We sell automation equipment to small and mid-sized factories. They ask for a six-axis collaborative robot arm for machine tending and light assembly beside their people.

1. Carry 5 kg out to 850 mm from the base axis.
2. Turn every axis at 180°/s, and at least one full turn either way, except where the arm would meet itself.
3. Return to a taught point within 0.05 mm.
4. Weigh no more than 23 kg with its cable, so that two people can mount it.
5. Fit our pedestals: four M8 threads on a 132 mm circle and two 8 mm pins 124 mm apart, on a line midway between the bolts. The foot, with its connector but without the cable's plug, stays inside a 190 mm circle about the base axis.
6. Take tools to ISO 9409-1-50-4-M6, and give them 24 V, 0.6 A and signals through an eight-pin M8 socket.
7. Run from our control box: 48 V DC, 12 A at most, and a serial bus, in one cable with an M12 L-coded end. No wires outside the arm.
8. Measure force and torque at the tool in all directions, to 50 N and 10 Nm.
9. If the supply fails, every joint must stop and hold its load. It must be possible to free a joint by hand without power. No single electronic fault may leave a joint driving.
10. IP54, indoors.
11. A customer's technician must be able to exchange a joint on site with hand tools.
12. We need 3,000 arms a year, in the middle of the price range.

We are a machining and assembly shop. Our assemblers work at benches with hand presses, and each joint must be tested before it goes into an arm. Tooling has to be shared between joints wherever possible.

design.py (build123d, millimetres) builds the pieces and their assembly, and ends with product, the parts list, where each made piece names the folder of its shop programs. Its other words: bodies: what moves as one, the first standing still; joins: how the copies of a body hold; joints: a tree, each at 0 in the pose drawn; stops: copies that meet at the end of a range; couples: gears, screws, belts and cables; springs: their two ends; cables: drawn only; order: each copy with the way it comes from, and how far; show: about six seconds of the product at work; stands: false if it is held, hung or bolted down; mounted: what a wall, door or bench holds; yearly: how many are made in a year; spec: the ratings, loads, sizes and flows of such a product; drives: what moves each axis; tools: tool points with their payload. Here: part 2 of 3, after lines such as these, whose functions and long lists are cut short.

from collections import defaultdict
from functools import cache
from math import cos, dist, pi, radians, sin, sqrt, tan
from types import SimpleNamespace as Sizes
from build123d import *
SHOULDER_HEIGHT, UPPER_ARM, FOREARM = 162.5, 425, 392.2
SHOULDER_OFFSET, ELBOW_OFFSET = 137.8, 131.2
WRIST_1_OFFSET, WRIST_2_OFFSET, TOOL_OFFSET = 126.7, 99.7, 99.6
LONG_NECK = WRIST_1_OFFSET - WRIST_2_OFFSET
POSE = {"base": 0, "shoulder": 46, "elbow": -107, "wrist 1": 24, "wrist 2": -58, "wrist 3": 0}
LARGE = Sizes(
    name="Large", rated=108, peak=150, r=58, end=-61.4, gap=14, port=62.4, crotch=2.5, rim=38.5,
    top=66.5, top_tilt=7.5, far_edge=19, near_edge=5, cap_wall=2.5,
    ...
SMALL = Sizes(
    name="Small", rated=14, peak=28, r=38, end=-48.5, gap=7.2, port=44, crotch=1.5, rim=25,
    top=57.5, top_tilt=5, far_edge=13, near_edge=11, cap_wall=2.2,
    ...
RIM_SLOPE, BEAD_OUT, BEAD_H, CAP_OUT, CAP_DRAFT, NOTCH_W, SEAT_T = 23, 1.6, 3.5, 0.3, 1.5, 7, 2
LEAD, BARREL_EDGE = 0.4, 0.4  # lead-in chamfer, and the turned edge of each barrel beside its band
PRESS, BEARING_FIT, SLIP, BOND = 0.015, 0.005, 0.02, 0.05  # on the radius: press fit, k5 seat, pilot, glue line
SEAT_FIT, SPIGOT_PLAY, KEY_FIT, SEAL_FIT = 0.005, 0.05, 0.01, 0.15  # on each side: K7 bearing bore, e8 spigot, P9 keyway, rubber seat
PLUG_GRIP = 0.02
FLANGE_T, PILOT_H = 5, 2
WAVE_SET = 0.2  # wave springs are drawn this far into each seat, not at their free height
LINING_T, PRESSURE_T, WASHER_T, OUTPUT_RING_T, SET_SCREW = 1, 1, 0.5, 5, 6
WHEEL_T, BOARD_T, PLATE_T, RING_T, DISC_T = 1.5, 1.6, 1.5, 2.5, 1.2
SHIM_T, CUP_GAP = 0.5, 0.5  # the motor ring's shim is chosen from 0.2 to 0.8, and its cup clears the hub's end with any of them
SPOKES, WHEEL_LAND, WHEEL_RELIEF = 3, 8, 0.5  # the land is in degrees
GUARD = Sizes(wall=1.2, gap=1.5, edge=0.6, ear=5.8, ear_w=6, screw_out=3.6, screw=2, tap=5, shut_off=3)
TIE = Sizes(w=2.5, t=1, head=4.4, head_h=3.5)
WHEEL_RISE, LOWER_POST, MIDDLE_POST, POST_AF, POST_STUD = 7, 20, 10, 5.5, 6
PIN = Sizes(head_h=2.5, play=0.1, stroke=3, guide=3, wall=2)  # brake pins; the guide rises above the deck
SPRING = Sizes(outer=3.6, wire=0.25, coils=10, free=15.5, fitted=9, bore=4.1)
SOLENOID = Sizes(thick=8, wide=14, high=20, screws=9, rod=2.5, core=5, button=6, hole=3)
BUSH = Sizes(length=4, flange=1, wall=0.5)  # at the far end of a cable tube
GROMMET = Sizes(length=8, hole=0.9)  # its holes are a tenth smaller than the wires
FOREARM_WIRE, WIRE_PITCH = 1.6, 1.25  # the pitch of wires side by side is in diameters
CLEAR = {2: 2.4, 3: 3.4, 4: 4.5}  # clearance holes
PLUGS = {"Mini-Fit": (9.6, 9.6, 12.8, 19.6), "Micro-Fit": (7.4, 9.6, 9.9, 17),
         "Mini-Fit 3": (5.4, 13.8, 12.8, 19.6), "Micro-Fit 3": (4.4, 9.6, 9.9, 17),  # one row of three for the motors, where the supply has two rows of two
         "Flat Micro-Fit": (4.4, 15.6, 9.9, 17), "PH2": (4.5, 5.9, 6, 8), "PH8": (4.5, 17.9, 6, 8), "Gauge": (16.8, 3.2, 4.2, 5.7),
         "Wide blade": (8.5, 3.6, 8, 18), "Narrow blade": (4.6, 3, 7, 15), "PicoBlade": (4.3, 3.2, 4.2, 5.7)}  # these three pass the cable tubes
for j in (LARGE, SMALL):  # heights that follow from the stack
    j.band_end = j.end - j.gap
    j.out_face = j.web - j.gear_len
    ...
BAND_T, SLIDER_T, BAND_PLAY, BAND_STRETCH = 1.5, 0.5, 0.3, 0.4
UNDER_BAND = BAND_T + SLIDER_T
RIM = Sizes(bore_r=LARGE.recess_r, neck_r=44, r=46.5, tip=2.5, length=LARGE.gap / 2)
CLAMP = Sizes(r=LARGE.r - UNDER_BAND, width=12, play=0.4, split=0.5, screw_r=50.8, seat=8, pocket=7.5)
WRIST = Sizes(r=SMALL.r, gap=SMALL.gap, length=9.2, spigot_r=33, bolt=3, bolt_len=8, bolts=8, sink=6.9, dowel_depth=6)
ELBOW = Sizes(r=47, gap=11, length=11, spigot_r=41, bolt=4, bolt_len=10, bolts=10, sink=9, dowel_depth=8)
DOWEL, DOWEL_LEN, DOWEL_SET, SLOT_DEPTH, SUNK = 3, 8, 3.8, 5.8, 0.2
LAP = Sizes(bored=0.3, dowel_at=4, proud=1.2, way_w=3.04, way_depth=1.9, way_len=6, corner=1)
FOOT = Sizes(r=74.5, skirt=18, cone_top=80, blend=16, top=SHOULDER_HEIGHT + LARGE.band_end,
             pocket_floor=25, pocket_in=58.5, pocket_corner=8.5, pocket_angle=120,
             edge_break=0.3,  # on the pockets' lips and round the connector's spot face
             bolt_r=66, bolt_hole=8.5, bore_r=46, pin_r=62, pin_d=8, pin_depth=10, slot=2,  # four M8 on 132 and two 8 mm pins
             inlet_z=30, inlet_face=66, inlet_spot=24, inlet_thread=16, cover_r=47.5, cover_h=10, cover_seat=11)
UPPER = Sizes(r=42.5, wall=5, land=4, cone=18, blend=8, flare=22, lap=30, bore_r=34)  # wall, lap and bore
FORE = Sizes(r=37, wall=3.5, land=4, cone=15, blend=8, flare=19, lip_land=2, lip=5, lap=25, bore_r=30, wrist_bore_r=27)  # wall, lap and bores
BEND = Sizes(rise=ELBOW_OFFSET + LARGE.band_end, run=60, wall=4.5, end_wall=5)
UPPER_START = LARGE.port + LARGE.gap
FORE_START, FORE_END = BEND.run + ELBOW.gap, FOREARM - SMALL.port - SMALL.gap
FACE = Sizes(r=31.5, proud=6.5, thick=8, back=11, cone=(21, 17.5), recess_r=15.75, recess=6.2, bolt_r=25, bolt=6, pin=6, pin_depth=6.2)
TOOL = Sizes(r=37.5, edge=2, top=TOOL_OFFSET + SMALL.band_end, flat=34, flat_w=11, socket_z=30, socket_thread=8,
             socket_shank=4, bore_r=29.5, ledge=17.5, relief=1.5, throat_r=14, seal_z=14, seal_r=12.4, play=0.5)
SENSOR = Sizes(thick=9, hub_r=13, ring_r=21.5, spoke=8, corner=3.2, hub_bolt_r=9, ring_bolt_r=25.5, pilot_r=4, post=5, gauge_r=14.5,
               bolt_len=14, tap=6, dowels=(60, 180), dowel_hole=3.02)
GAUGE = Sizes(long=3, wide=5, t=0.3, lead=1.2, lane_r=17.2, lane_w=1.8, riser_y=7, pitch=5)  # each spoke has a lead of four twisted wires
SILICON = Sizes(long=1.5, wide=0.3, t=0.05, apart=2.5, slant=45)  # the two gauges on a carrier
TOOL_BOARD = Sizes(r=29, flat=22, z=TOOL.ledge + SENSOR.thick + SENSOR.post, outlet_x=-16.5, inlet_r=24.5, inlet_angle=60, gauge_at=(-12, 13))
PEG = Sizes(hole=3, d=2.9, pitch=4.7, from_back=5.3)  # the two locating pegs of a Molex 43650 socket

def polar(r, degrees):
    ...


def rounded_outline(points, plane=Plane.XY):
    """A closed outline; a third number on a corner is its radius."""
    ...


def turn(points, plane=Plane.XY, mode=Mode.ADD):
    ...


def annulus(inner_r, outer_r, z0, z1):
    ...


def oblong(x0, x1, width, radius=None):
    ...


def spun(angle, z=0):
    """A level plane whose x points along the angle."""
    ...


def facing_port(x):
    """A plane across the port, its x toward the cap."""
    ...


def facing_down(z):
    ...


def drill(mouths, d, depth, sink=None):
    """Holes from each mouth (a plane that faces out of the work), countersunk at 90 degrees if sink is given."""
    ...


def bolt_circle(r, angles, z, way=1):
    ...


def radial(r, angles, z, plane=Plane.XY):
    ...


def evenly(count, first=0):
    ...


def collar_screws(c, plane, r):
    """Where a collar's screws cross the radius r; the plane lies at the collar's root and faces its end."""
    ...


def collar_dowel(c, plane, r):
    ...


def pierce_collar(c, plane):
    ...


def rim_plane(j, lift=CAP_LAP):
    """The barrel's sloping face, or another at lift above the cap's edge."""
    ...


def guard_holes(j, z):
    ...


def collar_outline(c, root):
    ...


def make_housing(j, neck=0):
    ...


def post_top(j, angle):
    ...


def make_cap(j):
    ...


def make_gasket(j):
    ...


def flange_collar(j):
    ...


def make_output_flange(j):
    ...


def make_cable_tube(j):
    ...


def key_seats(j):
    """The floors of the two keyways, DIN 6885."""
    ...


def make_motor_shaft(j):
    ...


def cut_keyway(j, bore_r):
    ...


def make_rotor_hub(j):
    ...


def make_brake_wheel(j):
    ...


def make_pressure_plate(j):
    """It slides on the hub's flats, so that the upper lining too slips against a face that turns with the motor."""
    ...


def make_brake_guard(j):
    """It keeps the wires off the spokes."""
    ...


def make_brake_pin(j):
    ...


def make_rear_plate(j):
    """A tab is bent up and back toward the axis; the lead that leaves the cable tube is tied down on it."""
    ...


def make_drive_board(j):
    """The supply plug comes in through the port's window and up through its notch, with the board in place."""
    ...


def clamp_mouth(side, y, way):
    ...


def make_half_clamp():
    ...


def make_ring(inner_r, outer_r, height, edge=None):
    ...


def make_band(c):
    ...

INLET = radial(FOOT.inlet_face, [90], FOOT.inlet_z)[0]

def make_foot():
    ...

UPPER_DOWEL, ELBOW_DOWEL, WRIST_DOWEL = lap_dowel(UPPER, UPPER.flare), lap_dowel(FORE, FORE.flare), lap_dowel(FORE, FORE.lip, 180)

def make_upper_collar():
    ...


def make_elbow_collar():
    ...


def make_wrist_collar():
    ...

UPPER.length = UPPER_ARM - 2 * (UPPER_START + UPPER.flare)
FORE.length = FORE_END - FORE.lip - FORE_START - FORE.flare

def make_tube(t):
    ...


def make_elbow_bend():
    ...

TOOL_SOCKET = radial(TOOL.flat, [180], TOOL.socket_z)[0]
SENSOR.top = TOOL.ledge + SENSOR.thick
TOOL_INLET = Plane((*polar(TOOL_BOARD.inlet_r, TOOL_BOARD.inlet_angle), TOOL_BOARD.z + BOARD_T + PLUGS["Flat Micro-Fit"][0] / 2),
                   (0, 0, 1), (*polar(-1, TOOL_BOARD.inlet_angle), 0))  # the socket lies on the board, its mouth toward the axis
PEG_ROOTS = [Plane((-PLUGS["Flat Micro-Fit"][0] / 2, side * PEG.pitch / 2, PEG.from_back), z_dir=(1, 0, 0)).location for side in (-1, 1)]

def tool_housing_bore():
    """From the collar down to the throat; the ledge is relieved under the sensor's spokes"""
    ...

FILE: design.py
def tool_housing_recess():
    rim, back = FACE.thick + TOOL.play, FACE.back + TOOL.play
    return [(FACE.r + TOOL.play, FACE.proud), (FACE.r + TOOL.play, rim), (FACE.cone[0] + TOOL.play, rim), (FACE.cone[1] + TOOL.play, back), (TOOL.throat_r, back, 0.8)]


def sensor_dowels(r, z=TOOL.ledge):
    return bolt_circle(r, SENSOR.dowels, z)


def make_tool_housing():
    with BuildPart() as housing:
        turn([(TOOL.r, FACE.proud, TOOL.edge), (TOOL.r, TOOL.top), *collar_outline(WRIST, TOOL.top), *tool_housing_bore(), *tool_housing_recess()[::-1]])
        with BuildSketch(TOOL_SOCKET):
            Rectangle(TOOL.flat_w, TOOL.r)
        extrude(amount=5, mode=Mode.SUBTRACT)
        drill([TOOL_SOCKET], TOOL.socket_thread, 6)
        drill(bolt_circle(SENSOR.ring_bolt_r, evenly(6, 30), TOOL.ledge), 3, SENSOR.tap)  # blind, so that none passes the O-ring
        drill(sensor_dowels(SENSOR.ring_bolt_r), DOWEL - PRESS, DOWEL_LEN / 2 + 1)
        pierce_collar(WRIST, Plane.XY.offset(TOOL.top))
    return housing.part


def tool_flange_back():
    boss, pilot = TOOL.throat_r - 0.2, SENSOR.pilot_r - SLIP
    return [(FACE.r, FACE.thick, LEAD), (FACE.cone[0], FACE.thick), (FACE.cone[1], FACE.back), (boss, FACE.back),
            (boss, TOOL.ledge, 1.2), (pilot, TOOL.ledge), (pilot, TOOL.ledge + 3, LEAD), (0, TOOL.ledge + 3)]


def make_tool_flange():
    with BuildPart() as flange:
        turn([(0, FACE.recess), (FACE.recess_r, FACE.recess), (FACE.recess_r, 0, LEAD), (FACE.r, 0, 0.8), *tool_flange_back()])
        turn(annulus(TOOL.seal_r, TOOL.throat_r, TOOL.seal_z - 1.3, TOOL.seal_z + 1.3), mode=Mode.SUBTRACT)  # O-ring groove
        drill(bolt_circle(FACE.bolt_r, evenly(4, 45), 0, -1), FACE.bolt, FACE.thick)
        drill(bolt_circle(FACE.bolt_r, [180], 0, -1), FACE.pin, FACE.pin_depth)
        drill(bolt_circle(SENSOR.hub_bolt_r, evenly(6, 30), TOOL.ledge), 3, SENSOR.tap)
        drill(sensor_dowels(SENSOR.hub_bolt_r), DOWEL - PRESS, DOWEL_LEN / 2 + 1)
    return flange.part


def sensor_windows():
    with BuildSketch() as windows:
        Circle(SENSOR.ring_r)
        Circle(SENSOR.hub_r, mode=Mode.SUBTRACT)
        with PolarLocations(SENSOR.hub_r, 3):
            Rectangle(2 * SENSOR.hub_r, SENSOR.spoke, mode=Mode.SUBTRACT)
        fillet(windows.vertices(), SENSOR.corner)
    return windows.sketch


def make_sensor_body():  # hub, three spokes and ring
    with BuildPart() as sensor:
        turn([(*p, LEAD) for p in annulus(SENSOR.pilot_r, TOOL.bore_r - SPIGOT_PLAY, TOOL.ledge, SENSOR.top)])
        extrude(sensor_windows(), SENSOR.top, mode=Mode.SUBTRACT)
        for r in (SENSOR.hub_bolt_r, SENSOR.ring_bolt_r):
            drill(bolt_circle(r, evenly(6, 30), SENSOR.top), CLEAR[3], SENSOR.thick)
            drill(sensor_dowels(r, SENSOR.top), SENSOR.dowel_hole, SENSOR.thick)
        drill(bolt_circle(SENSOR.ring_bolt_r, evenly(3), SENSOR.top), 3, SENSOR.thick)
    return sensor.part


def make_tool_board():
    with BuildPart() as board:
        Cylinder(TOOL_BOARD.r, BOARD_T, rotation=(0, 0, 180), align=(Align.CENTER, Align.CENTER, Align.MIN))
        split(bisect_by=Plane.YZ.offset(-TOOL_BOARD.flat))
        drill(bolt_circle(SENSOR.ring_bolt_r, evenly(3), BOARD_T), 3.2, BOARD_T)
        drill([Pos(0, 0, -TOOL_BOARD.z) * TOOL_INLET.location * root for root in PEG_ROOTS], PEG.hole, BOARD_T)
    return board.part


# ================================================================ bought parts
def make_screw(standard, d, length):
    head = {"ISO4762": [(0.75 * d + 0.5 - 0.1 * (d == 2), 0), (0.75 * d + 0.5 - 0.1 * (d == 2), d, 0.1 * d)], "ISO10642": [(1.12 * d, 0)],
            "ISO14583": [(2.8, 0), (2.8, 1.3), (2.3, 2), (1.5, 2.4)]}[standard]
    top = head[-1][1]
    with BuildPart() as screw:
        turn([(0, -length), (d / 2, -length, 0.12 * d), (d / 2, -0.62 * d if standard == "ISO10642" else 0), *head, (0, top)])
        with BuildSketch(Plane.XY.offset(top)):
            RegularPolygon({2: 0.75, 3: 1.25, 4: 1.5}[d] - 0.25 * (standard != "ISO4762"), 6, major_radius=False)
        extrude(amount=-0.45 * d, mode=Mode.SUBTRACT)
    return screw.part


def post_thread(length):
    return min(7.5, length - 1)


def post_stud(length):
    return min(POST_STUD, length - 1)


def make_set_screw():
    with BuildPart() as screw:
        turn([(0, -SET_SCREW), (1.5, -SET_SCREW, 0.5), (1.5, 0, 0.2), (0, 0)])
        with BuildSketch():
            RegularPolygon(0.75, 6, major_radius=False)
        extrude(amount=-2, mode=Mode.SUBTRACT)
    return screw.part


def make_post(length):
    with BuildPart() as post:
        with BuildSketch():
            RegularPolygon(POST_AF / 2, 6, major_radius=False, rotation=30)
        extrude(amount=length)
        turn([(0, -post_stud(length)), (1.5, -post_stud(length), 0.3), (1.5, 0), (0, 0)])
        drill([Plane.XY.offset(length)], 3, post_thread(length))
    return post.part


def make_flexspline(j):
    """Brim, diaphragm and the thin cup with its 200 teeth"""
    brim, cup, mouth = j.web - j.brim_t, j.cam_r + 0.05, j.out_face + 1
    with BuildPart() as spline:
        turn([(j.race_r, j.web), (j.gear_r - SLIP, j.web, LEAD), (j.gear_r - SLIP, brim), (j.race_r + 0.5, brim), (j.race_r + 0.5, brim + 0.8), (cup + 0.5, brim + 0.8),
              (cup + 0.5, mouth + j.spline_w), (j.pitch_r - 0.05, mouth + j.spline_w - 1), (j.pitch_r - 0.05, mouth), (cup, mouth), (cup, brim + 1.4), (j.race_r, brim + 1.4)])
        drill(bolt_circle(j.gear_bolt_r, j.bolt_angles, j.web), CLEAR[j.bolt], j.brim_t)
    return spline.part


def raceway(j, play):
    middle, size = j.web - (j.ring_len + j.brim_t) / 2, j.bolt - 1
    return [(j.race_r + play, middle - size), (j.race_r + play + size, middle), (j.race_r + play, middle + size)]


def make_roller_outer_ring(j):
    low, high = j.web - j.ring_len, j.web - j.brim_t
    with BuildPart() as ring:
        turn([(j.race_r + 0.05, low), *raceway(j, 0.05), (j.race_r + 0.05, high), (j.gear_r - SLIP, high), (j.gear_r - SLIP, low)])
        drill(bolt_circle(j.gear_bolt_r, j.bolt_angles, high), CLEAR[j.bolt], j.ring_len)
    return ring.part


def make_roller_inner_ring(j):
    low, high = j.out_face + j.spline_w, j.web - j.brim_t - 0.5
    with BuildPart() as ring:
        turn([(j.race_r, low), *raceway(j, 0), (j.race_r, high), (j.pitch_r + 0.8, high), (j.pitch_r + 0.8, low)])
        drill(bolt_circle(j.flange_bolt_r, evenly(j.flange_bolts), low, -1), j.bolt, 2 * j.bolt + 1)
    return ring.part


def make_circular_spline(j):
    with BuildPart() as spline:
        turn([(j.pitch_r, j.out_face), (j.spline_r - SLIP, j.out_face, LEAD), (j.spline_r - SLIP, j.out_face + j.spline_w), (j.pitch_r, j.out_face + j.spline_w)])
        drill(bolt_circle(j.flange_bolt_r, evenly(j.flange_bolts), j.out_face, -1), CLEAR[j.bolt], j.spline_w)
    return spline.part


def make_wave_generator(j):
    low, high = j.out_face + 1, j.out_face + j.spline_w
    with BuildPart() as cam:
        turn([(j.cam_seat_r, low), (j.cam_r, low), (j.cam_r, high, LEAD), (j.cam_seat_r + 4, high), (j.cam_seat_r + 4, j.cam_top), (j.cam_seat_r, j.cam_top, LEAD)])
        cut_keyway(j, j.cam_seat_r)
    return cam.part


def make_stator(j):
    """The lamination stack between its potted end windings."""
    outer, coil_in, coil_out = j.stator_r, j.air_r + 1, j.stator_r - 2
    with BuildPart() as stator:
        turn([(j.air_r, j.stack_foot), (outer, j.stack_foot, 0.3), (outer, j.deck), (j.air_r, j.deck)])
        turn([(*p, 1) for p in annulus(coil_in, coil_out, j.stack_foot - j.winding, j.deck + j.winding)])
    return stator.part


def make_bearing_ring(j, outer):
    seat, race = (j.bearing_r, j.ball_r + 0.05) if outer else (j.journal_r, j.ball_r - 0.05)
    middle = j.bearing_w / 2
    with BuildPart() as ring:
        turn([(seat, j.bearing_w, 0.3), (seat, 0, 0.3), (race, 0), (race, middle - 1), (race + 1, middle), (race, middle + 1), (race, j.bearing_w)])
    return ring.part


def make_lip_seal(j):
    """Open toward z = 0."""
    seat, lip = j.seal_r + SEAL_FIT, j.journal_r - SEAL_FIT
    with BuildPart() as seal:
        turn([(seat, 0), (seat, j.seal_w, LEAD), (j.journal_r + 0.8, j.seal_w), (lip, 1), (lip, 0.5), (j.journal_r + 0.8, 0.5),
              (j.journal_r + 1.4, j.seal_w - 1), (j.seal_r - 0.9, j.seal_w - 1), (j.seal_r - 0.9, 0)])
    return seal.part


def make_foot_cover():
    r = FOOT.cover_r + SEAL_FIT
    with BuildPart() as cover:
        turn([(0, 0), (r, 0, 0.5), (r, FOOT.cover_h, LEAD), (r - 2, FOOT.cover_h), (r - 2, 1.5), (0, 1.5)])
    return cover.part


def make_snap_ring(j):
    with BuildPart() as ring:
        turn(annulus(j.clip[0], j.wheel_seat_r + 2.5, 0, j.clip[1]))
        extrude(rounded_outline(oblong(0, j.r, 2)), 2, both=True, mode=Mode.SUBTRACT)
    return ring.part


def make_key(j):
    with BuildPart() as key:
        with BuildSketch():
            SlotOverall(j.key[1], j.key[0])
        extrude(amount=j.key[0])
    return key.part


def make_tail_ring(j, outer):
    t = j.tail
    middle, neck = (t.bore_r + t.r) / 2, t.w - t.flange_t
    with BuildPart() as ring:
        if outer:
            turn([(middle + 0.1, 0), (t.r, 0, 0.15), (t.r, neck), (t.flange_r, neck), (t.flange_r, t.w), (middle + 0.1, t.w)])
        else:
            turn([(t.bore_r, 0, 0.15), (middle - 0.1, 0), (middle - 0.1, t.w), (t.bore_r, t.w, 0.15)])
    return ring.part


def bush_outside(j, length, grip):
    """Its flange stands on the cable tube's end, at z = 0."""
    waist = j.tube_bore_r + grip
    return [(waist, -length, 0.3), (waist, 0), (j.tail.bore_r, 0), (j.tail.bore_r, BUSH.flange)]


def make_grommet(j, wire):
    """Squeezed by the tube's bore, it grips each wire in a hole of its own."""
    with BuildPart() as grommet:
        turn([(0, -GROMMET.length), *bush_outside(j, GROMMET.length, SEAL_FIT), (0, BUSH.flange)])
        with GridLocations(0, WIRE_PITCH * wire, 1, 3):
            Hole(GROMMET.hole * wire / 2)
    return grommet.part


def make_wire_sleeve(j):
    bore = j.tube_bore_r - BUSH.wall
    with BuildPart() as sleeve:
        turn([(bore, -BUSH.length), *bush_outside(j, BUSH.length, PLUG_GRIP), (bore, BUSH.flange, 0.6)])
    return sleeve.part


def make_cable_tie(j, wire):
    """Drawn tight round the rear plate's tab, whose top is z = 0, and the wires on it."""
    with BuildPart() as tie:
        with BuildSketch(Plane.YZ):
            with Locations((0, (wire - PLATE_T) / 2)):
                RectangleRounded(j.tab_w + 2 * TIE.t, PLATE_T + wire + 2 * TIE.t, TIE.t)
                Rectangle(j.tab_w, PLATE_T + wire, mode=Mode.SUBTRACT)
        extrude(amount=TIE.w / 2, both=True)
        with Locations((0, 0, wire + TIE.t / 2)):
            Box(TIE.head, TIE.head, TIE.head_h, align=(Align.CENTER, Align.CENTER, Align.MIN))
        with Locations((0, 0, wire + TIE.t)):  # the way for the strap, past the pawl
            Box(TIE.w + 0.3, TIE.head, 2 * TIE.t, align=(Align.CENTER, Align.CENTER, Align.MIN), mode=Mode.SUBTRACT)
    return tie.part


def make_solenoid():
    """It hangs from z = 0; the core stops at both ends of its chamber, and its rod runs through both."""
    with BuildPart() as frame:
        Box(SOLENOID.thick, SOLENOID.wide, SOLENOID.high, align=(Align.CENTER, Align.CENTER, Align.MAX))
        turn(annulus(0, SOLENOID.core / 2 + 0.05, -15 - PIN.stroke, -2), mode=Mode.SUBTRACT)
        drill([facing_down(-SOLENOID.high)], SOLENOID.rod + 0.1, SOLENOID.high)
        drill(bolt_circle(SOLENOID.screws / 2, [90, 270], 0), 2, 4.5)
    return frame.part


def make_solenoid_core():
    """With the cap off, a finger on the rod's upper end frees the brake."""
    tip, button = LARGE.pin_neck + PIN.head_h - LARGE.plate, PLATE_T + SOLENOID.button
    with BuildPart() as core:
        turn([(0, tip), (SOLENOID.rod / 2, tip), (SOLENOID.rod / 2, -15), (SOLENOID.core / 2, -15), (SOLENOID.core / 2, -2),
              (SOLENOID.rod / 2, -2), (SOLENOID.rod / 2, button, 0.3), (0, button)])
    return core.part


def plug_nose(system):
    """One cut corner keys the plug."""
    x, y = (size / 2 - 0.7 for size in PLUGS[system][:2])
    return rounded_outline([(-x, -y), (x, -y), (x, y - 1), (x - 1, y), (-x, y)], Plane.XY.offset(1.5))


def make_socket(system):
    depth, width, height, _ = PLUGS[system]
    with BuildPart() as socket:
        Box(depth, width, height, align=(Align.CENTER, Align.CENTER, Align.MIN))
        extrude(plug_nose(system), height, dir=(0, 0, 1), mode=Mode.SUBTRACT)
        if system == "Flat Micro-Fit":
            with Locations(*PEG_ROOTS):
                Cylinder(PEG.d / 2, BOARD_T, align=(Align.CENTER, Align.CENTER, Align.MAX))
    return socket.part


def make_plug(system):
    depth, width, height, mated = PLUGS[system]
    with BuildPart() as plug:
        extrude(offset(plug_nose(system), PLUG_GRIP, kind=Kind.INTERSECTION, mode=Mode.PRIVATE).faces(), height - 1.5, dir=(0, 0, 1))
        with Locations((0, 0, height)):
            Box(depth, width, mated - height, align=(Align.CENTER, Align.CENTER, Align.MIN))
    return plug.part


def make_panel_socket(thread, shank, collar_d, collar_h, nose_d, nose_h, pins):
    with BuildPart() as socket:
        turn([(0, -shank), (thread / 2, -shank, LEAD), (thread / 2, 0), (collar_d / 2, 0), (collar_d / 2, collar_h, 0.5), (nose_d / 2, collar_h),
              (nose_d / 2, nose_h, 0.5), (nose_d / 2 - 1, nose_h), (nose_d / 2 - 1, nose_h - 1), (0, nose_h - 1)])
        drill(bolt_circle(nose_d / 4, evenly(pins), nose_h - 1), nose_d / 10, 3)
    return socket.part


def make_base_connector():
    return make_panel_socket(FOOT.inlet_thread, shank=12, collar_d=20, collar_h=5, nose_d=12, nose_h=17, pins=5)


def make_tool_socket():
    return make_panel_socket(TOOL.socket_thread, shank=TOOL.socket_shank, collar_d=10, collar_h=2, nose_d=TOOL.socket_thread, nose_h=8, pins=8)


def make_socket_cap():
    with BuildPart() as cap:
        Cylinder(5, 8, align=(Align.CENTER, Align.CENTER, Align.MIN))
        fillet(cap.edges().sort_by(Axis.Z)[-1], 2.5)
        drill([facing_down(0)], TOOL.socket_thread, 6.6)
    return cap.part


def make_rotor(j):
    return make_ring(j.rotor_bore_r, j.air_r - 0.4, j.stack + 2, edge=LEAD)


def make_motor_encoder_ring(j):
    """A steel cup over the hub's end, with the code on its face."""
    bore, face = j.shaft_bore_r + 0.5, RING_T + DISC_T
    with BuildPart() as ring:
        turn([(j.pilot_r, 0, 0.3), (j.code_r, 0, 0.3), (j.code_r, face), (bore, face), (bore, RING_T), (j.pilot_r, RING_T)])
    return ring.part


def set_screw_at(r):
    return radial(r, [0], OUTPUT_RING_T / 2)


def make_output_encoder_ring(j):
    with BuildPart() as ring:
        turn([(*p, 0.12) for p in annulus(j.ring_seat_r, j.code_r, 0, OUTPUT_RING_T)], spun(180))
        drill(set_screw_at(j.code_r), 3, j.code_r)
    return ring.part


def make_wave_spring(s):
    """One turn of flat wire, with a gap."""
    rise = (s.room - s.t) / 2
    edges = [Edge.make_spline([(*polar(r, a), rise + (rise + WAVE_SET) * sin(radians(s.waves * a))) for a in range(5, 360, 10)]) for r in (s.inner_r, s.outer_r)]
    with BuildPart() as spring:
        add(Solid.extrude(Face.make_surface_from_curves(*edges), (0, 0, s.t)))
    return spring.part


def make_thrust_washer(j):
    return make_ring(j.wheel_seat_r, j.washer_r, WASHER_T)


def make_friction_washer(j):
    return make_ring(j.wheel_seat_r, j.washer_r, LINING_T)


def make_encoder_shim(j):
    return make_ring(j.pilot_r, j.shim_r, SHIM_T)


def make_brake_spring():
    return make_ring(SPRING.outer / 2 - SPRING.wire, SPRING.outer / 2, SPRING.fitted)


def make_sliding_ring(c):
    return make_ring(c.r - UNDER_BAND, c.r - BAND_T, c.gap - 2 * BAND_PLAY)


def make_dowel():
    with BuildPart() as dowel:
        turn([(0, 0), (DOWEL / 2, 0, 0.3), (DOWEL / 2, DOWEL_LEN, 0.3), (0, DOWEL_LEN)])
    return dowel.part


def make_o_ring():
    with BuildPart() as ring:
        Torus(13.25, 1)
    return ring.part


def make_strain_gauge():
    """One gauge lies along the spoke and reads its bending; the other lies aslant and reads its sideways shear"""
    carrier = GAUGE.t - SILICON.t
    with BuildPart() as gauge:
        Box(GAUGE.long, GAUGE.wide, carrier, align=(Align.CENTER, Align.CENTER, Align.MIN))
        with BuildSketch(Plane.XY.offset(carrier)):
            with Locations(Pos(0, SILICON.apart / 2), Pos(0, -SILICON.apart / 2) * Rot(0, 0, SILICON.slant)):
                Rectangle(SILICON.long, SILICON.wide)
        extrude(amount=SILICON.t)
    return gauge.part


# ================================================================ where the axes stand
def beside(distance):
    """The output of the joint that is coupled to a port."""
    return facing_port(distance).location


BASE = Pos(0, 0, SHOULDER_HEIGHT) * Rot(0, 0, 180)
SHOULDER_OUT = BASE * beside(SHOULDER_OFFSET)
SHOULDER = SHOULDER_OUT * Rot(0, 0, POSE["shoulder"])
ELBOW_JOINT = SHOULDER * Pos(UPPER_ARM, 0, 0) * Rot(0, 0, 180)
ELBOW_OUT = ELBOW_JOINT * Rot(0, 0, 180 + POSE["elbow"])
BEND_AT = ELBOW_OUT * Pos(0, 0, -ELBOW_OFFSET)
WRIST_1 = BEND_AT * Pos(FOREARM, 0, 0) * Rot(0, 180, 0)
WRIST_1_OUT = WRIST_1 * Rot(0, 0, POSE["wrist 1"])
WRIST_2 = WRIST_1_OUT * beside(WRIST_1_OFFSET).inverse()
WRIST_2_OUT = WRIST_2 * Rot(0, 0, POSE["wrist 2"])
WRIST_3 = WRIST_2_OUT * beside(WRIST_2_OFFSET).inverse()
WRIST_3_OUT = WRIST_3 * Rot(0, 0, POSE["wrist 3"])
TOOL_AT = WRIST_3_OUT * Pos(0, 0, -TOOL_OFFSET)

# at and case: the housing's place and link; out and driven: those of the output; lead and row: the wires in the cable tube, and how their row is turned in the output
LEADS = {"Large": LARGE.wire, "Elbow": FOREARM_WIRE, "Small": SMALL.wire}
AXES = [Sizes(**dict(zip(("name", "size", "housing", "at", "case", "out", "driven", "lead", "row"), axis))) for axis in (
    ("base", LARGE, "Large housing", BASE, "turret", BASE, "foot", "Large", 90),
    ("shoulder", LARGE, "Large housing", SHOULDER, "upper arm", SHOULDER_OUT, "turret", "Large", 0),
    ("elbow", LARGE, "Large housing", ELBOW_JOINT, "upper arm", ELBOW_OUT, "forearm", "Elbow", 0),
    ("wrist 1", SMALL, "Small housing", WRIST_1, "forearm", WRIST_1_OUT, "first wrist link", "Small", 0),
    ("wrist 2", SMALL, "Long housing", WRIST_2, "first wrist link", WRIST_2_OUT, "second wrist link", "Small", 0),
    ("wrist 3", SMALL, "Small housing", WRIST_3, "second wrist link", WRIST_3_OUT, "tool", "Small", TOOL_BOARD.inlet_angle))]
LINKS = ["foot", "turret", "upper arm", "forearm", "first wrist link", "second wrist link", "tool"]

# ================================================================ copies, joins and order of assembly
places, bodies = defaultdict(list), defaultdict(list, {link: [] for link in LINKS})
joins, joints, inner_joints, couples, drives, springs, stops, cables = [], [], [], [], [], [], [], []


def copy(piece, body, place):
    places[piece].append(place.location if isinstance(place, Plane) else place)
    bodies[body].append(f"{piece}-{len(places[piece])}")
    return bodies[body][-1]


def pattern(piece, body, frame, planes):
    return [copy(piece, body, frame * plane.location) for plane in planes]


def point(frame, x=0, y=0, z=0):
    return [round(v, 4) for v in (frame * Pos(x, y, z)).position]


def way(frame, x=0, y=0, z=0):
    return [round(v, 6) for v in (frame * Pos(x, y, z)).position - frame.position]


def place_of(name):
    piece, _, number = name.rpartition("-")
    return places[piece][int(number) - 1]


def put(names, side=None, travel=130):
    step = {"put": [names] if isinstance(names, str) else names}
    return step | {"from": side, "travel": travel} if side else step


def one_by_one(names, travel=25):
    return [put(name, way(place_of(name), z=1), travel) for name in names]


def group(name, steps, side, travel=130):
    return [{"group": name, "steps": steps}, put("@" + name, side, travel)]


def board_sockets(j):
    """System and place of each socket. The lead through the cable tube ends in three slim plugs, which pass it one after another."""
    at = {use: bolt_circle(r, [angle], j.board + BOARD_T)[0].location for use, (angle, r) in j.sockets.items()}
    # The 0 V pair has its blade on the wire and the 48 V pair on the board, so that they can't be swapped; drawn alike
    return {"port": (j.plug, at["port"]), "plus": (j.blade, at["shaft"] * Pos(0, -j.blade_pitch)), "motor": (j.motor_plug, at["motor"]),
            "brake": ("PH2", at["brake"]), "minus": (j.blade, at["shaft"]), "bus": ("PicoBlade", at["shaft"] * Pos(0, j.blade_pitch))}

def build_joint(a):
    """Places one servo unit, and gives the steps that put it together."""
    j, rotor, slip, brake = a.size, f"{a.name} rotor", f"{a.name} slip wheel", f"{a.name} brake"
    up, down = way(a.at, z=1), way(a.at, z=-1)

    def part(piece, body, z=0, flip=False):
        return copy(f"{j.name} {piece}", body, (a.out if body == a.driven else a.at) * Pos(0, 0, z) * Rot(180 * flip, 0, 0))

    # Housing, motor and shaft
    a.shell = copy(a.housing, a.case, a.at)
    stator, magnets = part("stator", a.case), part("rotor", rotor, j.hub_foot)
    shaft, hub = part("motor shaft", rotor), part("rotor hub", rotor)
    keys = pattern(f"{j.name} key", rotor, a.at, key_seats(j))
    rear_seal = part("lip seal", a.case, j.web + j.seat_depth - j.seal_w)
    rear = [part("bearing outer ring", a.case, j.web), part("bearing inner ring", rotor, j.web)]
    # Gear and output
    flexspline, cam = part("flexspline", a.case), part("wave generator", rotor)
    gear = [flexspline, cam, part("roller bearing outer ring", a.case), part("roller bearing inner ring", a.driven), part("circular spline", a.driven)]
    gear_screws = pattern(f"{j.name} gear screw", a.case, a.at, bolt_circle(j.gear_bolt_r, j.bolt_angles, j.web - j.ring_len, -1))
    a.flange, tube = part("output flange", a.driven), copy(f"{j.name} cable tube", a.driven, a.at * Rot(0, 0, j.set_angle))
    tail = [part("tail bearing outer ring", a.case, j.tail_foot), part("tail bearing inner ring", a.driven, j.tail_foot)]
    # The lead twists between the grommet, which turns with the output, and the tie on the rear plate; neither twist nor pull reaches a plug
    grommet, sleeve = copy(f"{a.lead} grommet", a.driven, a.out * spun(a.row, j.nose).location * Rot(180, 0, 0)), part("wire sleeve", a.driven, j.tube_top)
    tie = copy(f"{a.lead} cable tie", a.case, a.at * bolt_circle(j.tie_r, j.sockets["shaft"][:1], j.shelf)[0].location)
    front_seal = part("lip seal", a.driven, j.pocket_floor + j.seal_w, flip=True)
    preload = part("bearing wave spring", a.driven, j.out_face - j.bearing_w - j.preload.room)
    front = [part("bearing outer ring", a.driven, j.out_face - j.bearing_w), part("bearing inner ring", rotor, j.out_face - j.bearing_w)]
    flange_screws = pattern(f"{j.name} flange screw", a.driven, a.out, bolt_circle(j.flange_bolt_r, evenly(j.flange_bolts), j.out_face - FLANGE_T, -1))
    # Brake: without power the spring holds the pin's head between the wheel's spokes, and the hub slips in the wheel until it stands
    wheel = copy(f"{j.name} brake wheel", slip, a.at * spun(j.brake_angle + 180 / SPOKES, j.wheel).location)
    linings = [part("friction washer", rotor, z) for z in (j.wheel - LINING_T, j.wheel + WHEEL_T)]
    pressure, friction = part("pressure plate", rotor, j.pressure), part("brake wave spring", rotor, j.pressure + PRESSURE_T)
    washer, clip = part("thrust washer", rotor, j.clip_foot - WASHER_T), part("snap ring", rotor, j.clip_foot)
    guard, guard_screws = part("brake guard", a.case), pattern("Guard screw", a.case, a.at, guard_holes(j, j.deck + GUARD.wall))
    line = a.at * Rot(0, 0, j.brake_angle) * Pos(j.brake_r, 0, 0)
    spring, pin = copy("Brake spring", a.case, line * Pos(0, 0, j.spring_foot)), copy(f"{j.name} brake pin", brake, line * Pos(0, 0, j.pin_neck))
    solenoid = [copy("Solenoid", a.case, line * Pos(0, 0, j.plate)), copy("Solenoid core", brake, line * Pos(0, 0, j.plate))]
    solenoid_screws = pattern("Solenoid screw", a.case, line, bolt_circle(SOLENOID.screws / 2, [90, 270], j.plate + PLATE_T))
    # Encoders, board and rear plate; the output's ring comes off for the board, and its set screw finds the same flat again
    shim, motor_ring = part("encoder shim", rotor, j.motor_ring - SHIM_T), part("motor encoder ring", rotor, j.motor_ring)
    ring_at = a.at * spun(j.set_angle, j.output_ring).location
    output_ring = copy(f"{j.name} output encoder ring", a.driven, ring_at)
    set_screw = pattern("Set screw", a.driven, ring_at, set_screw_at(j.tail.bore_r + SET_SCREW))
    board, plate = part("drive board", a.case, j.board), part("rear plate", a.case, j.plate)
    lower = pattern(f"Post {LOWER_POST}", a.case, a.at, bolt_circle(j.post_r, j.posts, j.deck))
    middle = pattern(f"Post {MIDDLE_POST}", a.case, a.at, bolt_circle(j.post_r, j.posts, j.board + BOARD_T))
    upper = [pattern(f"Post {length}", a.case, a.at, bolt_circle(j.post_r, [angle], j.plate + PLATE_T))[0] for angle, length in j.posts.items()]
    sockets, plugs = ([copy(f"{system} {half}", a.case, a.at * place) for system, place in board_sockets(j).values()] for half in ("socket", "plug"))
    # Cap
    gasket, cap = copy(f"{j.name} gasket", a.case, a.at * rim_plane(j).location), part("cap", a.case)
    cap_screws = [pattern("Cap screw", a.case, a.at, bolt_circle(j.post_r, [angle], post_top(j, angle) + SEAT_T))[0] for angle in j.posts]
    a.closing = [put(plugs, up, 40), put(gasket, up, 60), put(cap, up, 60), put(cap_screws, up, 25)]

    # The front bearing's outer ring slides in the flange, on a spring that is stronger than the wave generator's thrust (120 N large, 40 N small).
    # The keyed hub slips on by hand, with retaining compound. The tail bearing is bonded in the plate where the tube has centred it.
    joins.extend([*([x, y, "glue"] for x, y in ((stator, a.shell), (magnets, hub), (motor_ring, hub), (hub, shaft), (tail[0], plate))),
                  *([x, y, "press"] for x, y in ((rear_seal, a.shell), (rear[0], a.shell), (rear[1], shaft), (front[1], shaft), (cam, shaft), (tail[1], tube),
                                                 (front_seal, a.flange), (tube, a.flange), (keys[0], shaft), (keys[1], shaft), (grommet, tube), (sleeve, tube))),
                  [clip, hub, "snap"], [tie, plate, "tie"],
                  *([socket, board, "solder"] for socket in sockets), *([plug, socket, "press"] for plug, socket in zip(plugs, sockets))])
    # The output turns the motor's way, 101 times slower. Base and shoulder stand on their outputs.
    # Each unit turns 360 degrees either way, without stops; the controller keeps the folded elbow's wrist off the base joint.
    parent, child = sorted((a.case, a.driven), key=LINKS.index)
    joints.append({"name": a.name, "type": "hinge", "on": parent, "moves": child, "at": point(a.at), "axis": up,
                   "range": [-360 - POSE[a.name], 360 - POSE[a.name]], "after": {brake: PIN.stroke}})
    inner_joints.append({"name": rotor, "type": "hinge", "on": a.case, "moves": rotor, "at": point(a.at), "axis": up})
    inner_joints.append({"name": slip, "type": "hinge", "on": rotor, "moves": slip, "at": point(a.at, z=j.wheel), "axis": up,
                         "holds_by": [linings[1], wheel], "after": {brake: PIN.stroke}})
    inner_joints.append({"name": brake, "type": "slide", "on": a.case, "moves": brake, "at": point(line, z=j.deck), "axis": down, "range": [0, PIN.stroke]})
    couples.append({"follows": rotor, "drive": a.name, "ratio": 101 if child == a.driven else -101, "between": [cam, gear[-1] if child == a.driven else flexspline], "unit": True})
    drives.append({"joint": a.name, "by": [stator, magnets], "rated": j.rated, "peak": j.peak, "speed": 180, "brake": True})
    springs.append({"copy": spring, "from": [a.case, point(line, z=j.spring_foot)], "to": [brake, point(line, z=j.pin_neck - j.pin.length)]})
    stops.extend({"joint": brake, "at": end, "between": solenoid[::-1]} for end in (0, PIN.stroke))

    output_steps = [put(a.flange), put(tube, up), put(front_seal, up), put(preload, up)]
    if j is SMALL:
        output_steps += fit_dowel(WRIST, a.driven, a.out * flange_collar(j).location, a.flange)
    rotor_steps = [put(hub), put(magnets, down), *(put(name, up) for name in (linings[0], wheel, linings[1], pressure, friction, washer, clip))]
    # Each bearing is pressed by the ring that is tight; the shaft's bare rear end stands on an anvil for the wave generator and the front bearing.
    # A depth gauge across the lower posts reads the hub's shoulder; the shim is picked to 0.05 from that, and the motor's ring is bonded down on it,
    #   which leaves 0.4 +-0.2 of air. The output's ring is set on a feeler blade over its reader.
    # The finished lead is threaded up the cable tube, slim plugs first; its grommet and sleeve go in, and it is tied with 3 mm of slack for the twist.
    # The base's lead hangs on its connector, and is threaded through the open foot once the joint is clamped on.
    # The last lead is plugged into the tool board first; its grommet goes in with the tool 30 mm off, and the wires are drawn up as the tool goes home.
    lead_steps = [put(grommet, down), put(sleeve, up), {"put": [tie], "in_place": "tied"}]
    before_coupling = {"foot": 0, "tool": 1}.get(a.driven, len(lead_steps))
    a.after_coupling = lead_steps[before_coupling:]
    return [put(a.shell), put(stator, up), put(rear_seal, down),
            *group(f"{a.name} shaft", [put(shaft), put(rear, up), *one_by_one(keys[:1])], down), put(gear, down), put(gear_screws, down), put(front, down),
            *group(f"{a.name} output", output_steps, down), put(flange_screws, down),
            {"put": keys[1:], "path": [way(a.at, x=4), way(a.at, z=70)]},
            *group(f"{a.name} rotor set", rotor_steps, up),
            put(guard, up), put(guard_screws, up), put(spring, up), put(pin, up), put(lower, up), put(shim, up), put(motor_ring, up),
            *group(f"{a.name} board", [put(board), put(sockets, up)], up), put(output_ring, up),
            *one_by_one(set_screw, 9), put(middle, up),
            *group(f"{a.name} plate", [put(plate), put(solenoid, down), put(solenoid_screws, up)], up), put(upper, up),
            put(tail, up), *lead_steps[:before_coupling]]


def fit_dowel(c, body, root, spigot):
    dowel = pattern("Dowel", body, root, collar_dowel(c, Plane.XY, c.r - UNDER_BAND - SUNK - DOWEL_LEN))
    joins.append([dowel[0], spigot, "press"])
    return one_by_one(dowel)


def fit_tube(body, tube, collars, mouths, along):
    """Both collars are bonded in, each with its dowel in a keyway."""
    steps = [put(tube)]
    for collar, (mouth,), side in zip(collars, mouths, ([-v for v in along], along)):
        dowel = pattern("Dowel", body, place_of(collar), [mouth.offset(LAP.proud - DOWEL_LEN)])
        joins.extend([[dowel[0], collar, "press"], [collar, tube, "glue"]])
        steps += group(f"{collar} with dowel", [put(collar), *one_by_one(dowel)], side, 40)
    return steps


def fit_band(size, body, root):
    """The PTFE strip is wound round the coupling, and the band is slid over it."""
    strip, band = copy(f"{size} sliding ring", body, root * Pos(0, 0, BAND_PLAY)), copy(f"{size} band", body, root)
    return [{"put": [strip], "in_place": "wound"}, {"put": [band], "in_place": "opened"}]


def fit_clamp(body, root, rims):
    """Two half clamps draw the teeth into the hollows; root lies at the band's edge."""
    frames = [root * Pos(0, 0, RIM.length) * Rot(0, 0, angle) for angle in (0, 180)]
    halves = [copy("Half clamp", body, frame) for frame in frames]
    screws = [copy("Clamp screw", body, frame * clamp_mouth(1, CLAMP.seat, 1).location) for frame in frames]
    joins.extend([half, rim, "clamp"] for half in halves for rim in rims)
    return [*(put(half, way(frame, y=1), 70) for half, frame in zip(halves, frames)), *one_by_one(screws, 45), *fit_band("Large", body, root)]


def fit_collar(c, body, root):
    screws = pattern("Wrist screw" if c is WRIST else "Forearm screw", body, root, collar_screws(c, Plane.XY, c.r - UNDER_BAND - SUNK))
    return [*one_by_one(screws, 14), *fit_band("Small" if c is WRIST else "Forearm", body, root)]


def build_tool():
    up, down = way(TOOL_AT, z=1), way(TOOL_AT, z=-1)
    housing, flange, sensor = (copy(piece, "tool", TOOL_AT) for piece in ("Tool housing", "Tool flange", "Sensor body"))
    seal, board = copy("Flange O-ring", "tool", TOOL_AT * Pos(0, 0, TOOL.seal_z)), copy("Tool board", "tool", TOOL_AT * Pos(0, 0, TOOL_BOARD.z))
    gauges = pattern("Strain gauge", "tool", TOOL_AT, bolt_circle(SENSOR.gauge_r, evenly(3), SENSOR.top) + bolt_circle(SENSOR.gauge_r, evenly(3), TOOL.ledge, -1))
    ring_dowels, hub_dowels = (pattern("Dowel", "tool", TOOL_AT, sensor_dowels(r, TOOL.ledge - DOWEL_LEN / 2)) for r in (SENSOR.ring_bolt_r, SENSOR.hub_bolt_r))
    ring_screws, hub_screws = (pattern("Sensor screw", "tool", TOOL_AT, bolt_circle(r, evenly(6, 30), SENSOR.top)) for r in (SENSOR.ring_bolt_r, SENSOR.hub_bolt_r))
    posts = pattern(f"Post {SENSOR.post}", "tool", TOOL_AT, bolt_circle(SENSOR.ring_bolt_r, evenly(3), SENSOR.top))
    screws = pattern("Board screw", "tool", TOOL_AT, bolt_circle(SENSOR.ring_bolt_r, evenly(3), TOOL_BOARD.z + BOARD_T))
    seats = {"Flat Micro-Fit": TOOL_INLET.location, "PH8": Pos(TOOL_BOARD.outlet_x, 0, TOOL_BOARD.z + BOARD_T), "Gauge": Pos(*TOOL_BOARD.gauge_at, TOOL_BOARD.z + BOARD_T)}
    sockets, plugs = ([copy(f"{system} {half}", "tool", TOOL_AT * seat) for system, seat in seats.items()] for half in ("socket", "plug"))
    outlet = pattern("Tool socket", "tool", TOOL_AT, [TOOL_SOCKET])
    outlet += pattern("Socket cap", "tool", TOOL_AT, [TOOL_SOCKET.offset(2)])
    joins.extend([*([gauge, sensor, "glue"] for gauge in gauges), *([socket, board, "solder"] for socket in sockets), *([p, s, "press"] for p, s in zip(plugs, sockets))])
    joins.extend([dowel, seat, "press"] for dowels, seat in ((ring_dowels, housing), (hub_dowels, flange)) for dowel in dowels)
    # The sensor is wired to its plug on the bench. Its leads stand up at the wall while the board's flat goes down past them, and plug in on top.
    return [put(housing), put(ring_dowels, up), *group("sensor", [put(sensor), put(gauges[:3], up), put(gauges[3:], down)], up), put(ring_screws, up),
            *group("tool face", [put(flange), put(hub_dowels, up), put(seal, up)], down), put(hub_screws, up), *one_by_one(outlet), put(posts, up),
            *group("tool board", [put(board), put(sockets, up), *one_by_one(plugs[:1], 10)], up), put(screws, up), put(plugs[1:], up)]


def build_arm():
    base, shoulder, elbow, wrist_1, wrist_2, wrist_3 = AXES
    foot = copy("Foot", "foot", Pos())
    cover = copy("Foot cover", "foot", Pos(0, 0, FOOT.cover_seat - FOOT.cover_h))
    joins.append([cover, foot, "press"])
    steps = [put(foot), *one_by_one([copy("Base connector", "foot", INLET)], 40)]
    steps += group("base joint", build_joint(base), [0, 0, 1], 40) + fit_clamp("foot", Pos(0, 0, FOOT.top), [foot, base.flange])
    steps += [*base.after_coupling, put(cover, [0, 0, -1], 20)]
    steps += group("shoulder joint", build_joint(shoulder), way(BASE, x=1), 40) + fit_clamp("turret", BASE * beside(LARGE.port), [base.shell, shoulder.flange])

    along = way(SHOULDER, x=1)
    tube = copy("Upper tube", "upper arm", SHOULDER * beside(UPPER_START + UPPER.flare))
    collars = [copy("Upper collar", "upper arm", at * beside(UPPER_START)) for at in (SHOULDER, ELBOW_JOINT)]
    steps += group("upper tube", fit_tube("upper arm", tube, collars, [UPPER_DOWEL] * 2, along), along, 40)
    steps += fit_clamp("upper arm", SHOULDER * beside(LARGE.port), [shoulder.shell, collars[0]])
    steps += group("elbow joint", build_joint(elbow), along, 40) + fit_clamp("upper arm", ELBOW_JOINT * beside(LARGE.port), [elbow.shell, collars[1]])

    along = way(BEND_AT, x=1)
    bend, tube = copy("Elbow bend", "forearm", BEND_AT), copy("Forearm tube", "forearm", BEND_AT * beside(FORE_START + FORE.flare))
    collars = [copy("Elbow collar", "forearm", BEND_AT * beside(FORE_START)), copy("Wrist collar", "forearm", WRIST_1 * beside(SMALL.port + SMALL.gap))]
    roots = [BEND_AT * beside(BEND.run), WRIST_1 * beside(SMALL.port)]
    steps += [put(bend, way(BEND_AT, z=-1), 40), *fit_clamp("forearm", BEND_AT * Pos(0, 0, BEND.rise), [bend, elbow.flange])]
    steps += group("forearm tube", [*fit_tube("forearm", tube, collars, [ELBOW_DOWEL, WRIST_DOWEL], along),
                                    *fit_dowel(ELBOW, "forearm", roots[0], collars[0]), *fit_dowel(WRIST, "forearm", roots[1], collars[1])], along, 40)
    steps += fit_collar(ELBOW, "forearm", roots[0])

    for a, neck in ((wrist_1, 0), (wrist_2, LONG_NECK), (wrist_3, 0)):
        steps += group(f"{a.name} joint", build_joint(a), way(a.at, x=-1), 30) + fit_collar(WRIST, a.case, a.at * beside(SMALL.port + neck))
    steps += group("tool flange", build_tool(), way(TOOL_AT, z=-1), 30) + fit_collar(WRIST, "tool", TOOL_AT * Pos(0, 0, TOOL.top))
    return steps + wrist_3.after_coupling + [step for a in AXES for step in a.closing]


order = build_arm()


# ================================================================ wiring
# A run is a link, a frame and points (x, z, heading) in that frame's XZ plane; wires lie side by side along its y.
UP, DOWN, IN, OUT = (0, 1), (0, -1), (-1, 0), (1, 0)
TRUNK = ("red", "black", "white")  # 48 V, 0 V, and the twisted bus pair drawn as one


def backward(run):
    body, frame, points = run
    return body, frame, [(x, z, (-heading[0], -heading[1])) for x, z, heading in points[::-1]]


def loop_over(x0, x1, z):
    """Up at x0, over in a half circle, and down into a plug at x1."""
    return [(x0, z, UP), ((x0 + x1) / 2, z + abs(x1 - x0) / 2, OUT if x1 > x0 else IN), (x1, z, DOWN)]


def plug_top(j, system=None):
    return j.board + BOARD_T + PLUGS[system or j.plug][3]


def port_run(a):
    """In along the port's axis, through the window, up behind the guard and past the board, and down into the plug."""
    j, bend = a.size, 3.6 * a.size.wire
    return a.case, a.at, [(j.riser_r + bend, 0, IN), (j.riser_r, bend, UP), *loop_over(j.riser_r, j.sockets["port"][1], plug_top(j))]


def lay(d, colours, *runs):
    for k, colour in enumerate(colours):
        side, across, through = (k - (len(colours) - 1) / 2) * WIRE_PITCH * d, None, []
        for body, frame, points in runs:
            if across is not None and across.dot(Vector(way(frame, y=1))) < 0:
                side = -side
            across = Vector(way(frame, y=1))
            through += [[body, point(frame, x, side, z), way(frame, heading[0], 0, heading[1])] for x, z, heading in points]
        cables.append({"d": d, "finish": f"{colour} plastic", "through": through})


def lay_through(a, *runs):
    """From three plugs on the board over the tie to the cable tube, in which the wires twist, through its grommet and on along the runs."""
    j, d = a.size, LEADS[a.lead]
    bend, level = 3.6 * j.wire, j.shelf + d / 2
    tied = [(j.tie_r + TIE.w / 2, level, IN), (bend, level, IN), (0, level - bend, DOWN), (0, j.plate - BUSH.length, DOWN)]
    gripped = [(0, j.nose + GROMMET.length, DOWN), (0, j.nose - BUSH.flange, DOWN)]
    lay(d, TRUNK, (a.case, a.at * Rot(0, 0, j.sockets["shaft"][0]), tied), (a.driven, a.out * Rot(0, 0, a.row), gripped), *runs)
    for cable, use in zip(cables[-len(TRUNK):], ("plus", "minus", "bus")):
        system, place = board_sockets(j)[use]
        cable["through"][:0] = [[a.case, point(a.at * place, z=z), way(a.at, z=1)] for z in sorted({PLUGS[system][3], PLUGS[j.blade][3]})]


def lay_gauge_leads():
    """From each spoke round between the screw heads, up past the board's flat and over into the plug."""
    d, (plug_x, plug_y) = GAUGE.lead, TOOL_BOARD.gauge_at
    bend, low, top = 3 * d, SENSOR.top + GAUGE.t + d / 2, TOOL_BOARD.z + BOARD_T + PLUGS["Gauge"][3]
    for k, spoke in enumerate(evenly(3, 240)):
        lane, riser = GAUGE.lane_r + k * GAUGE.lane_w, Vector(-TOOL_BOARD.flat - d - k * GAUGE.lane_w, GAUGE.riser_y + k * d / 2, top)
        plug, up = Vector(plug_x + (1 - k) * GAUGE.pitch, plug_y, top), Vector(0, 0, 1)
        over = (plug - riser).normalized()
        route = [((*polar(lane if angle < spoke else SENSOR.gauge_r, angle), low), (*polar(1, angle - 90), 0)) for angle in range(round(spoke), 200, -30)]
        route += [((riser.X, riser.Y - bend, low), (0, 1, 0)), ((riser.X, riser.Y, low + bend), up), (riser, up),
                  (riser + (up + over) * bend, over), (plug + (up - over) * bend, over), (plug, -up)]
        cables.append({"d": d, "finish": "white plastic", "through": [["tool", point(TOOL_AT, *at), way(TOOL_AT, *heading)] for at, heading in route]})


def wire_arm():
    base, shoulder, elbow, wrist_1, wrist_2, wrist_3 = AXES
    inlet = "foot", Rot(0, 0, 90), [(FOOT.inlet_face - 12, FOOT.inlet_z, IN), (25, FOOT.inlet_z, IN), (0, FOOT.inlet_z + 25, UP)]
    bend = "forearm", BEND_AT, [(0, 40, DOWN), (40, 0, OUT)]
    tool_top, level, turn_r = TOOL_BOARD.z + BOARD_T + PLUGS["PH8"][3], TOOL_INLET.origin.Z, TOOL_OFFSET + SMALL.nose - BUSH.flange - TOOL_INLET.origin.Z
    tool = "tool", TOOL_AT * Rot(0, 0, TOOL_BOARD.inlet_angle), [(turn_r, level, OUT), (TOOL_BOARD.inlet_r - PLUGS["Flat Micro-Fit"][3], level, OUT)]
    lay_through(base, backward(inlet))
    lay_through(shoulder, port_run(base))
    lay(LARGE.wire, TRUNK, backward(port_run(shoulder)), port_run(elbow))
    lay_through(elbow, bend, port_run(wrist_1))
    lay_through(wrist_1, port_run(wrist_2))
    lay_through(wrist_2, port_run(wrist_3))
    lay_through(wrist_3, tool)
    for a in AXES:
        j, bend = a.size, 3.6 * a.size.wire
        (angle, r), riser, z = j.sockets["motor"], j.motor_riser_r, j.deck + j.wire / 2 + 0.3
        lay(j.wire, ("yellow", "green", "blue"), (a.case, a.at * Rot(0, 0, angle), [(j.stator_r - 2, z, OUT), (riser - bend, z, OUT), (riser, z + bend, UP),
                                                                                    *loop_over(riser, r, plug_top(j, j.motor_plug))]))
        start = Vector(j.brake_r, -SOLENOID.wide / 2).rotate(Axis.Z, j.brake_angle)
        span, top = Vector(polar(*j.sockets["brake"][::-1])) - start, plug_top(j, "PH2")
        lay(0.9, ("red", "black"), (a.case, a.at * Plane(start, span, (0, 0, 1)).location, [(0, top - 4, OUT), *loop_over(4, span.length, top)]))
    lay(0.9, ("grey",), ("tool", TOOL_AT, [(TOOL.socket_shank - TOOL.flat, TOOL.socket_z, OUT), (9 - TOOL.flat, TOOL.socket_z + 5, UP), *loop_over(9 - TOOL.flat, TOOL_BOARD.outlet_x, tool_top)]))
    lay_gauge_leads()
    for angle in evenly(3):
        spoke, low, high = TOOL_AT * Rot(0, 0, angle) * Pos(SENSOR.gauge_r, 0), TOOL.ledge - GAUGE.t, SENSOR.top + GAUGE.t
        edge, out = GAUGE.wide / 2, SENSOR.spoke / 2 + 2  # the lower pair's leads come up through a window
        lay(0.3, ("white", "green", "black"), ("tool", spoke * Rot(0, 0, 90), [(edge, low, OUT), (out, low, OUT), (out + 2, low + 2, UP),
                                                                              (out + 2, high - 2, UP), (out, high, IN), (edge, high, IN)]))


wire_arm()


def copies(piece, shape):
    return [place * shape for place in places[piece]]


if __name__ == "__main__":
    assembly = Compound(children=[
        *copies("Foot", make_foot()),  # Foot
        *copies("Foot cover", make_foot_cover()),  # Foot cover
        *copies("Large housing", make_housing(LARGE)),  # Large housing
        *copies("Small housing", make_housing(SMALL)),  # Small housing
        *copies("Long housing", make_housing(SMALL, LONG_NECK)),  # Long housing
        *copies("Upper tube", make_tube(UPPER)),  # Upper tube
        *copies("Upper collar", make_upper_collar()),  # Upper collar
        *copies("Elbow bend", make_elbow_bend()),  # Elbow bend
        *copies("Elbow collar", make_elbow_collar()),  # Elbow collar
        *copies("Forearm tube", make_tube(FORE)),  # Forearm tube
        *copies("Wrist collar", make_wrist_collar()),  # Wrist collar
        *copies("Half clamp", make_half_clamp()),  # Half clamp
        *copies("Large band", make_band(LARGE)),  # Large band
        *copies("Large sliding ring", make_sliding_ring(LARGE)),  # Large sliding ring
        *copies("Forearm band", make_band(ELBOW)),  # Forearm band
        *copies("Forearm sliding ring", make_sliding_ring(ELBOW)),  # Forearm sliding ring
        *copies("Small band", make_band(SMALL)),  # Small band
        *copies("Small sliding ring", make_sliding_ring(SMALL)),  # Small sliding ring
        *copies("Large cap", make_cap(LARGE)),  # Large cap
        *copies("Large gasket", make_gasket(LARGE)),  # Large gasket
        *copies("Large output flange", make_output_flange(LARGE)),  # Large output flange
        *copies("Large cable tube", make_cable_tube(LARGE)),  # Large cable tube
        *copies("Large motor shaft", make_motor_shaft(LARGE)),  # Large motor shaft
        *copies("Large rotor hub", make_rotor_hub(LARGE)),  # Large rotor hub
        *copies("Large brake wheel", make_brake_wheel(LARGE)),  # Large brake wheel
        *copies("Large brake pin", make_brake_pin(LARGE)),  # Large brake pin
        *copies("Large rear plate", make_rear_plate(LARGE)),  # Large rear plate
        *copies("Large drive board", make_drive_board(LARGE)),  # Large drive board
        *copies("Large flexspline", make_flexspline(LARGE)),  # Large flexspline
        *copies("Large wave generator", make_wave_generator(LARGE)),  # Large wave generator
        *copies("Large circular spline", make_circular_spline(LARGE)),  # Large circular spline
        *copies("Large stator", make_stator(LARGE)),  # Large stator
        *copies("Large rotor", make_rotor(LARGE)),  # Large rotor
        *copies("Large lip seal", make_lip_seal(LARGE)),  # Large lip seal
        *copies("Large snap ring", make_snap_ring(LARGE)),  # Large snap ring
        *copies("Large key", make_key(LARGE)),  # Large key
        *copies("Large grommet", make_grommet(LARGE, LARGE.wire)),  # Large grommet
        *copies("Large cable tie", make_cable_tie(LARGE, LARGE.wire)),  # Large cable tie
        *copies("Elbow grommet", make_grommet(LARGE, FOREARM_WIRE)),  # Elbow grommet
        *copies("Elbow cable tie", make_cable_tie(LARGE, FOREARM_WIRE)),  # Elbow cable tie
        *copies("Large wire sleeve", make_wire_sleeve(LARGE)),  # Large wire sleeve
        *copies("Large tail bearing outer ring", make_tail_ring(LARGE, outer=True)),  # Large tail bearing outer ring
        *copies("Large tail bearing inner ring", make_tail_ring(LARGE, outer=False)),  # Large tail bearing inner ring
        *copies("Large bearing wave spring", make_wave_spring(LARGE.preload)),  # Large bearing wave spring
        *copies("Large brake wave spring", make_wave_spring(LARGE.friction)),  # Large brake wave spring
        *copies("Large thrust washer", make_thrust_washer(LARGE)),  # Large thrust washer
        *copies("Large friction washer", make_friction_washer(LARGE)),  # Large friction washer
        *copies("Large pressure plate", make_pressure_plate(LARGE)),  # Large pressure plate
        *copies("Large brake guard", make_brake_guard(LARGE)),  # Large brake guard
        *copies("Large encoder shim", make_encoder_shim(LARGE)),  # Large encoder shim
        *copies("Large motor encoder ring", make_motor_encoder_ring(LARGE)),  # Large motor encoder ring
        *copies("Large output encoder ring", make_output_encoder_ring(LARGE)),  # Large output encoder ring
        *copies("Large roller bearing outer ring", make_roller_outer_ring(LARGE)),  # Large roller bearing outer ring
        *copies("Large roller bearing inner ring", make_roller_inner_ring(LARGE)),  # Large roller bearing inner ring
        *copies("Large bearing outer ring", make_bearing_ring(LARGE, outer=True)),  # Large bearing outer ring
        *copies("Large bearing inner ring", make_bearing_ring(LARGE, outer=False)),  # Large bearing inner ring
        *copies("Large gear screw", make_screw("ISO4762", LARGE.bolt, LARGE.gear_bolt_len)),  # Large gear screw
        *copies("Large flange screw", make_screw("ISO4762", LARGE.bolt, LARGE.flange_bolt_len)),  # Large flange screw
        *copies("Small cap", make_cap(SMALL)),  # Small cap
        *copies("Small gasket", make_gasket(SMALL)),  # Small gasket
        *copies("Small output flange", make_output_flange(SMALL)),  # Small output flange
        *copies("Small cable tube", make_cable_tube(SMALL)),  # Small cable tube
        *copies("Small motor shaft", make_motor_shaft(SMALL)),  # Small motor shaft
        *copies("Small rotor hub", make_rotor_hub(SMALL)),  # Small rotor hub
        *copies("Small brake wheel", make_brake_wheel(SMALL)),  # Small brake wheel
        *copies("Small brake pin", make_brake_pin(SMALL)),  # Small brake pin
        *copies("Small rear plate", make_rear_plate(SMALL)),  # Small rear plate
        *copies("Small drive board", make_drive_board(SMALL)),  # Small drive board
        *copies("Small flexspline", make_flexspline(SMALL)),  # Small flexspline
        *copies("Small wave generator", make_wave_generator(SMALL)),  # Small wave generator
        *copies("Small circular spline", make_circular_spline(SMALL)),  # Small circular spline
        *copies("Small stator", make_stator(SMALL)),  # Small stator
        *copies("Small rotor", make_rotor(SMALL)),  # Small rotor
        *copies("Small lip seal", make_lip_seal(SMALL)),  # Small lip seal
        *copies("Small snap ring", make_snap_ring(SMALL)),  # Small snap ring
        *copies("Small key", make_key(SMALL)),  # Small key
        *copies("Small grommet", make_grommet(SMALL, SMALL.wire)),  # Small grommet
        *copies("Small cable tie", make_cable_tie(SMALL, SMALL.wire)),  # Small cable tie
        *copies("Small wire sleeve", make_wire_sleeve(SMALL)),  # Small wire sleeve
        *copies("Small tail bearing outer ring", make_tail_ring(SMALL, outer=True)),  # Small tail bearing outer ring
        *copies("Small tail bearing inner ring", make_tail_ring(SMALL, outer=False)),  # Small tail bearing inner ring
        *copies("Small bearing wave spring", make_wave_spring(SMALL.preload)),  # Small bearing wave spring
        *copies("Small brake wave spring", make_wave_spring(SMALL.friction)),  # Small brake wave spring
        *copies("Small thrust washer", make_thrust_washer(SMALL)),  # Small thrust washer
        *copies("Small friction washer", make_friction_washer(SMALL)),  # Small friction washer
        *copies("Small pressure plate", make_pressure_plate(SMALL)),  # Small pressure plate
        *copies("Small brake guard", make_brake_guard(SMALL)),  # Small brake guard
        *copies("Small encoder shim", make_encoder_shim(SMALL)),  # Small encoder shim
        *copies("Small motor encoder ring", make_motor_encoder_ring(SMALL)),  # Small motor encoder ring
        *copies("Small output encoder ring", make_output_encoder_ring(SMALL)),  # Small output encoder ring
        *copies("Small roller bearing outer ring", make_roller_outer_ring(SMALL)),  # Small roller bearing outer ring
        *copies("Small roller bearing inner ring", make_roller_inner_ring(SMALL)),  # Small roller bearing inner ring
        *copies("Small bearing outer ring", make_bearing_ring(SMALL, outer=True)),  # Small bearing outer ring
        *copies("Small bearing inner ring", make_bearing_ring(SMALL, outer=False)),  # Small bearing inner ring
        *copies("Small gear screw", make_screw("ISO4762", SMALL.bolt, SMALL.gear_bolt_len)),  # Small gear screw
        *copies("Small flange screw", make_screw("ISO4762", SMALL.bolt, SMALL.flange_bolt_len)),  # Small flange screw
        *copies("Brake spring", make_brake_spring()),  # Brake spring
        *copies("Solenoid", make_solenoid()),  # Solenoid
        *copies("Solenoid core", make_solenoid_core()),  # Solenoid core
        *copies("Tool housing", make_tool_housing()),  # Tool housing
        *copies("Tool flange", make_tool_flange()),  # Tool flange
        *copies("Sensor body", make_sensor_body()),  # Sensor body
        *copies("Tool board", make_tool_board()),  # Tool board
        *copies("Strain gauge", make_strain_gauge()),  # Strain gauge
        *copies("Dowel", make_dowel()),  # Dowel
        *copies("Flange O-ring", make_o_ring()),  # Flange O-ring
        *copies("Base connector", make_base_connector()),  # Base connector
        *copies("Tool socket", make_tool_socket()),  # Tool socket
        *copies("Socket cap", make_socket_cap()),  # Socket cap
        *copies("Set screw", make_set_screw()),  # Set screw
        *copies("Post 5", make_post(5)),  # Post 5
        *copies("Post 10", make_post(10)),  # Post 10
        *copies("Post 15", make_post(15)),  # Post 15
        *copies("Post 20", make_post(20)),  # Post 20
        *copies("Mini-Fit socket", make_socket("Mini-Fit")),  # Mini-Fit socket
        *copies("Mini-Fit plug", make_plug("Mini-Fit")),  # Mini-Fit plug
        *copies("Micro-Fit socket", make_socket("Micro-Fit")),  # Micro-Fit socket
        *copies("Micro-Fit plug", make_plug("Micro-Fit")),  # Micro-Fit plug
        *copies("Mini-Fit 3 socket", make_socket("Mini-Fit 3")),  # Mini-Fit 3 socket
        *copies("Mini-Fit 3 plug", make_plug("Mini-Fit 3")),  # Mini-Fit 3 plug
        *copies("Micro-Fit 3 socket", make_socket("Micro-Fit 3")),  # Micro-Fit 3 socket
        *copies("Micro-Fit 3 plug", make_plug("Micro-Fit 3")),  # Micro-Fit 3 plug
        *copies("PH2 socket", make_socket("PH2")),  # PH2 socket
        *copies("PH2 plug", make_plug("PH2")),  # PH2 plug
        *copies("Flat Micro-Fit socket", make_socket("Flat Micro-Fit")),  # Flat Micro-Fit socket
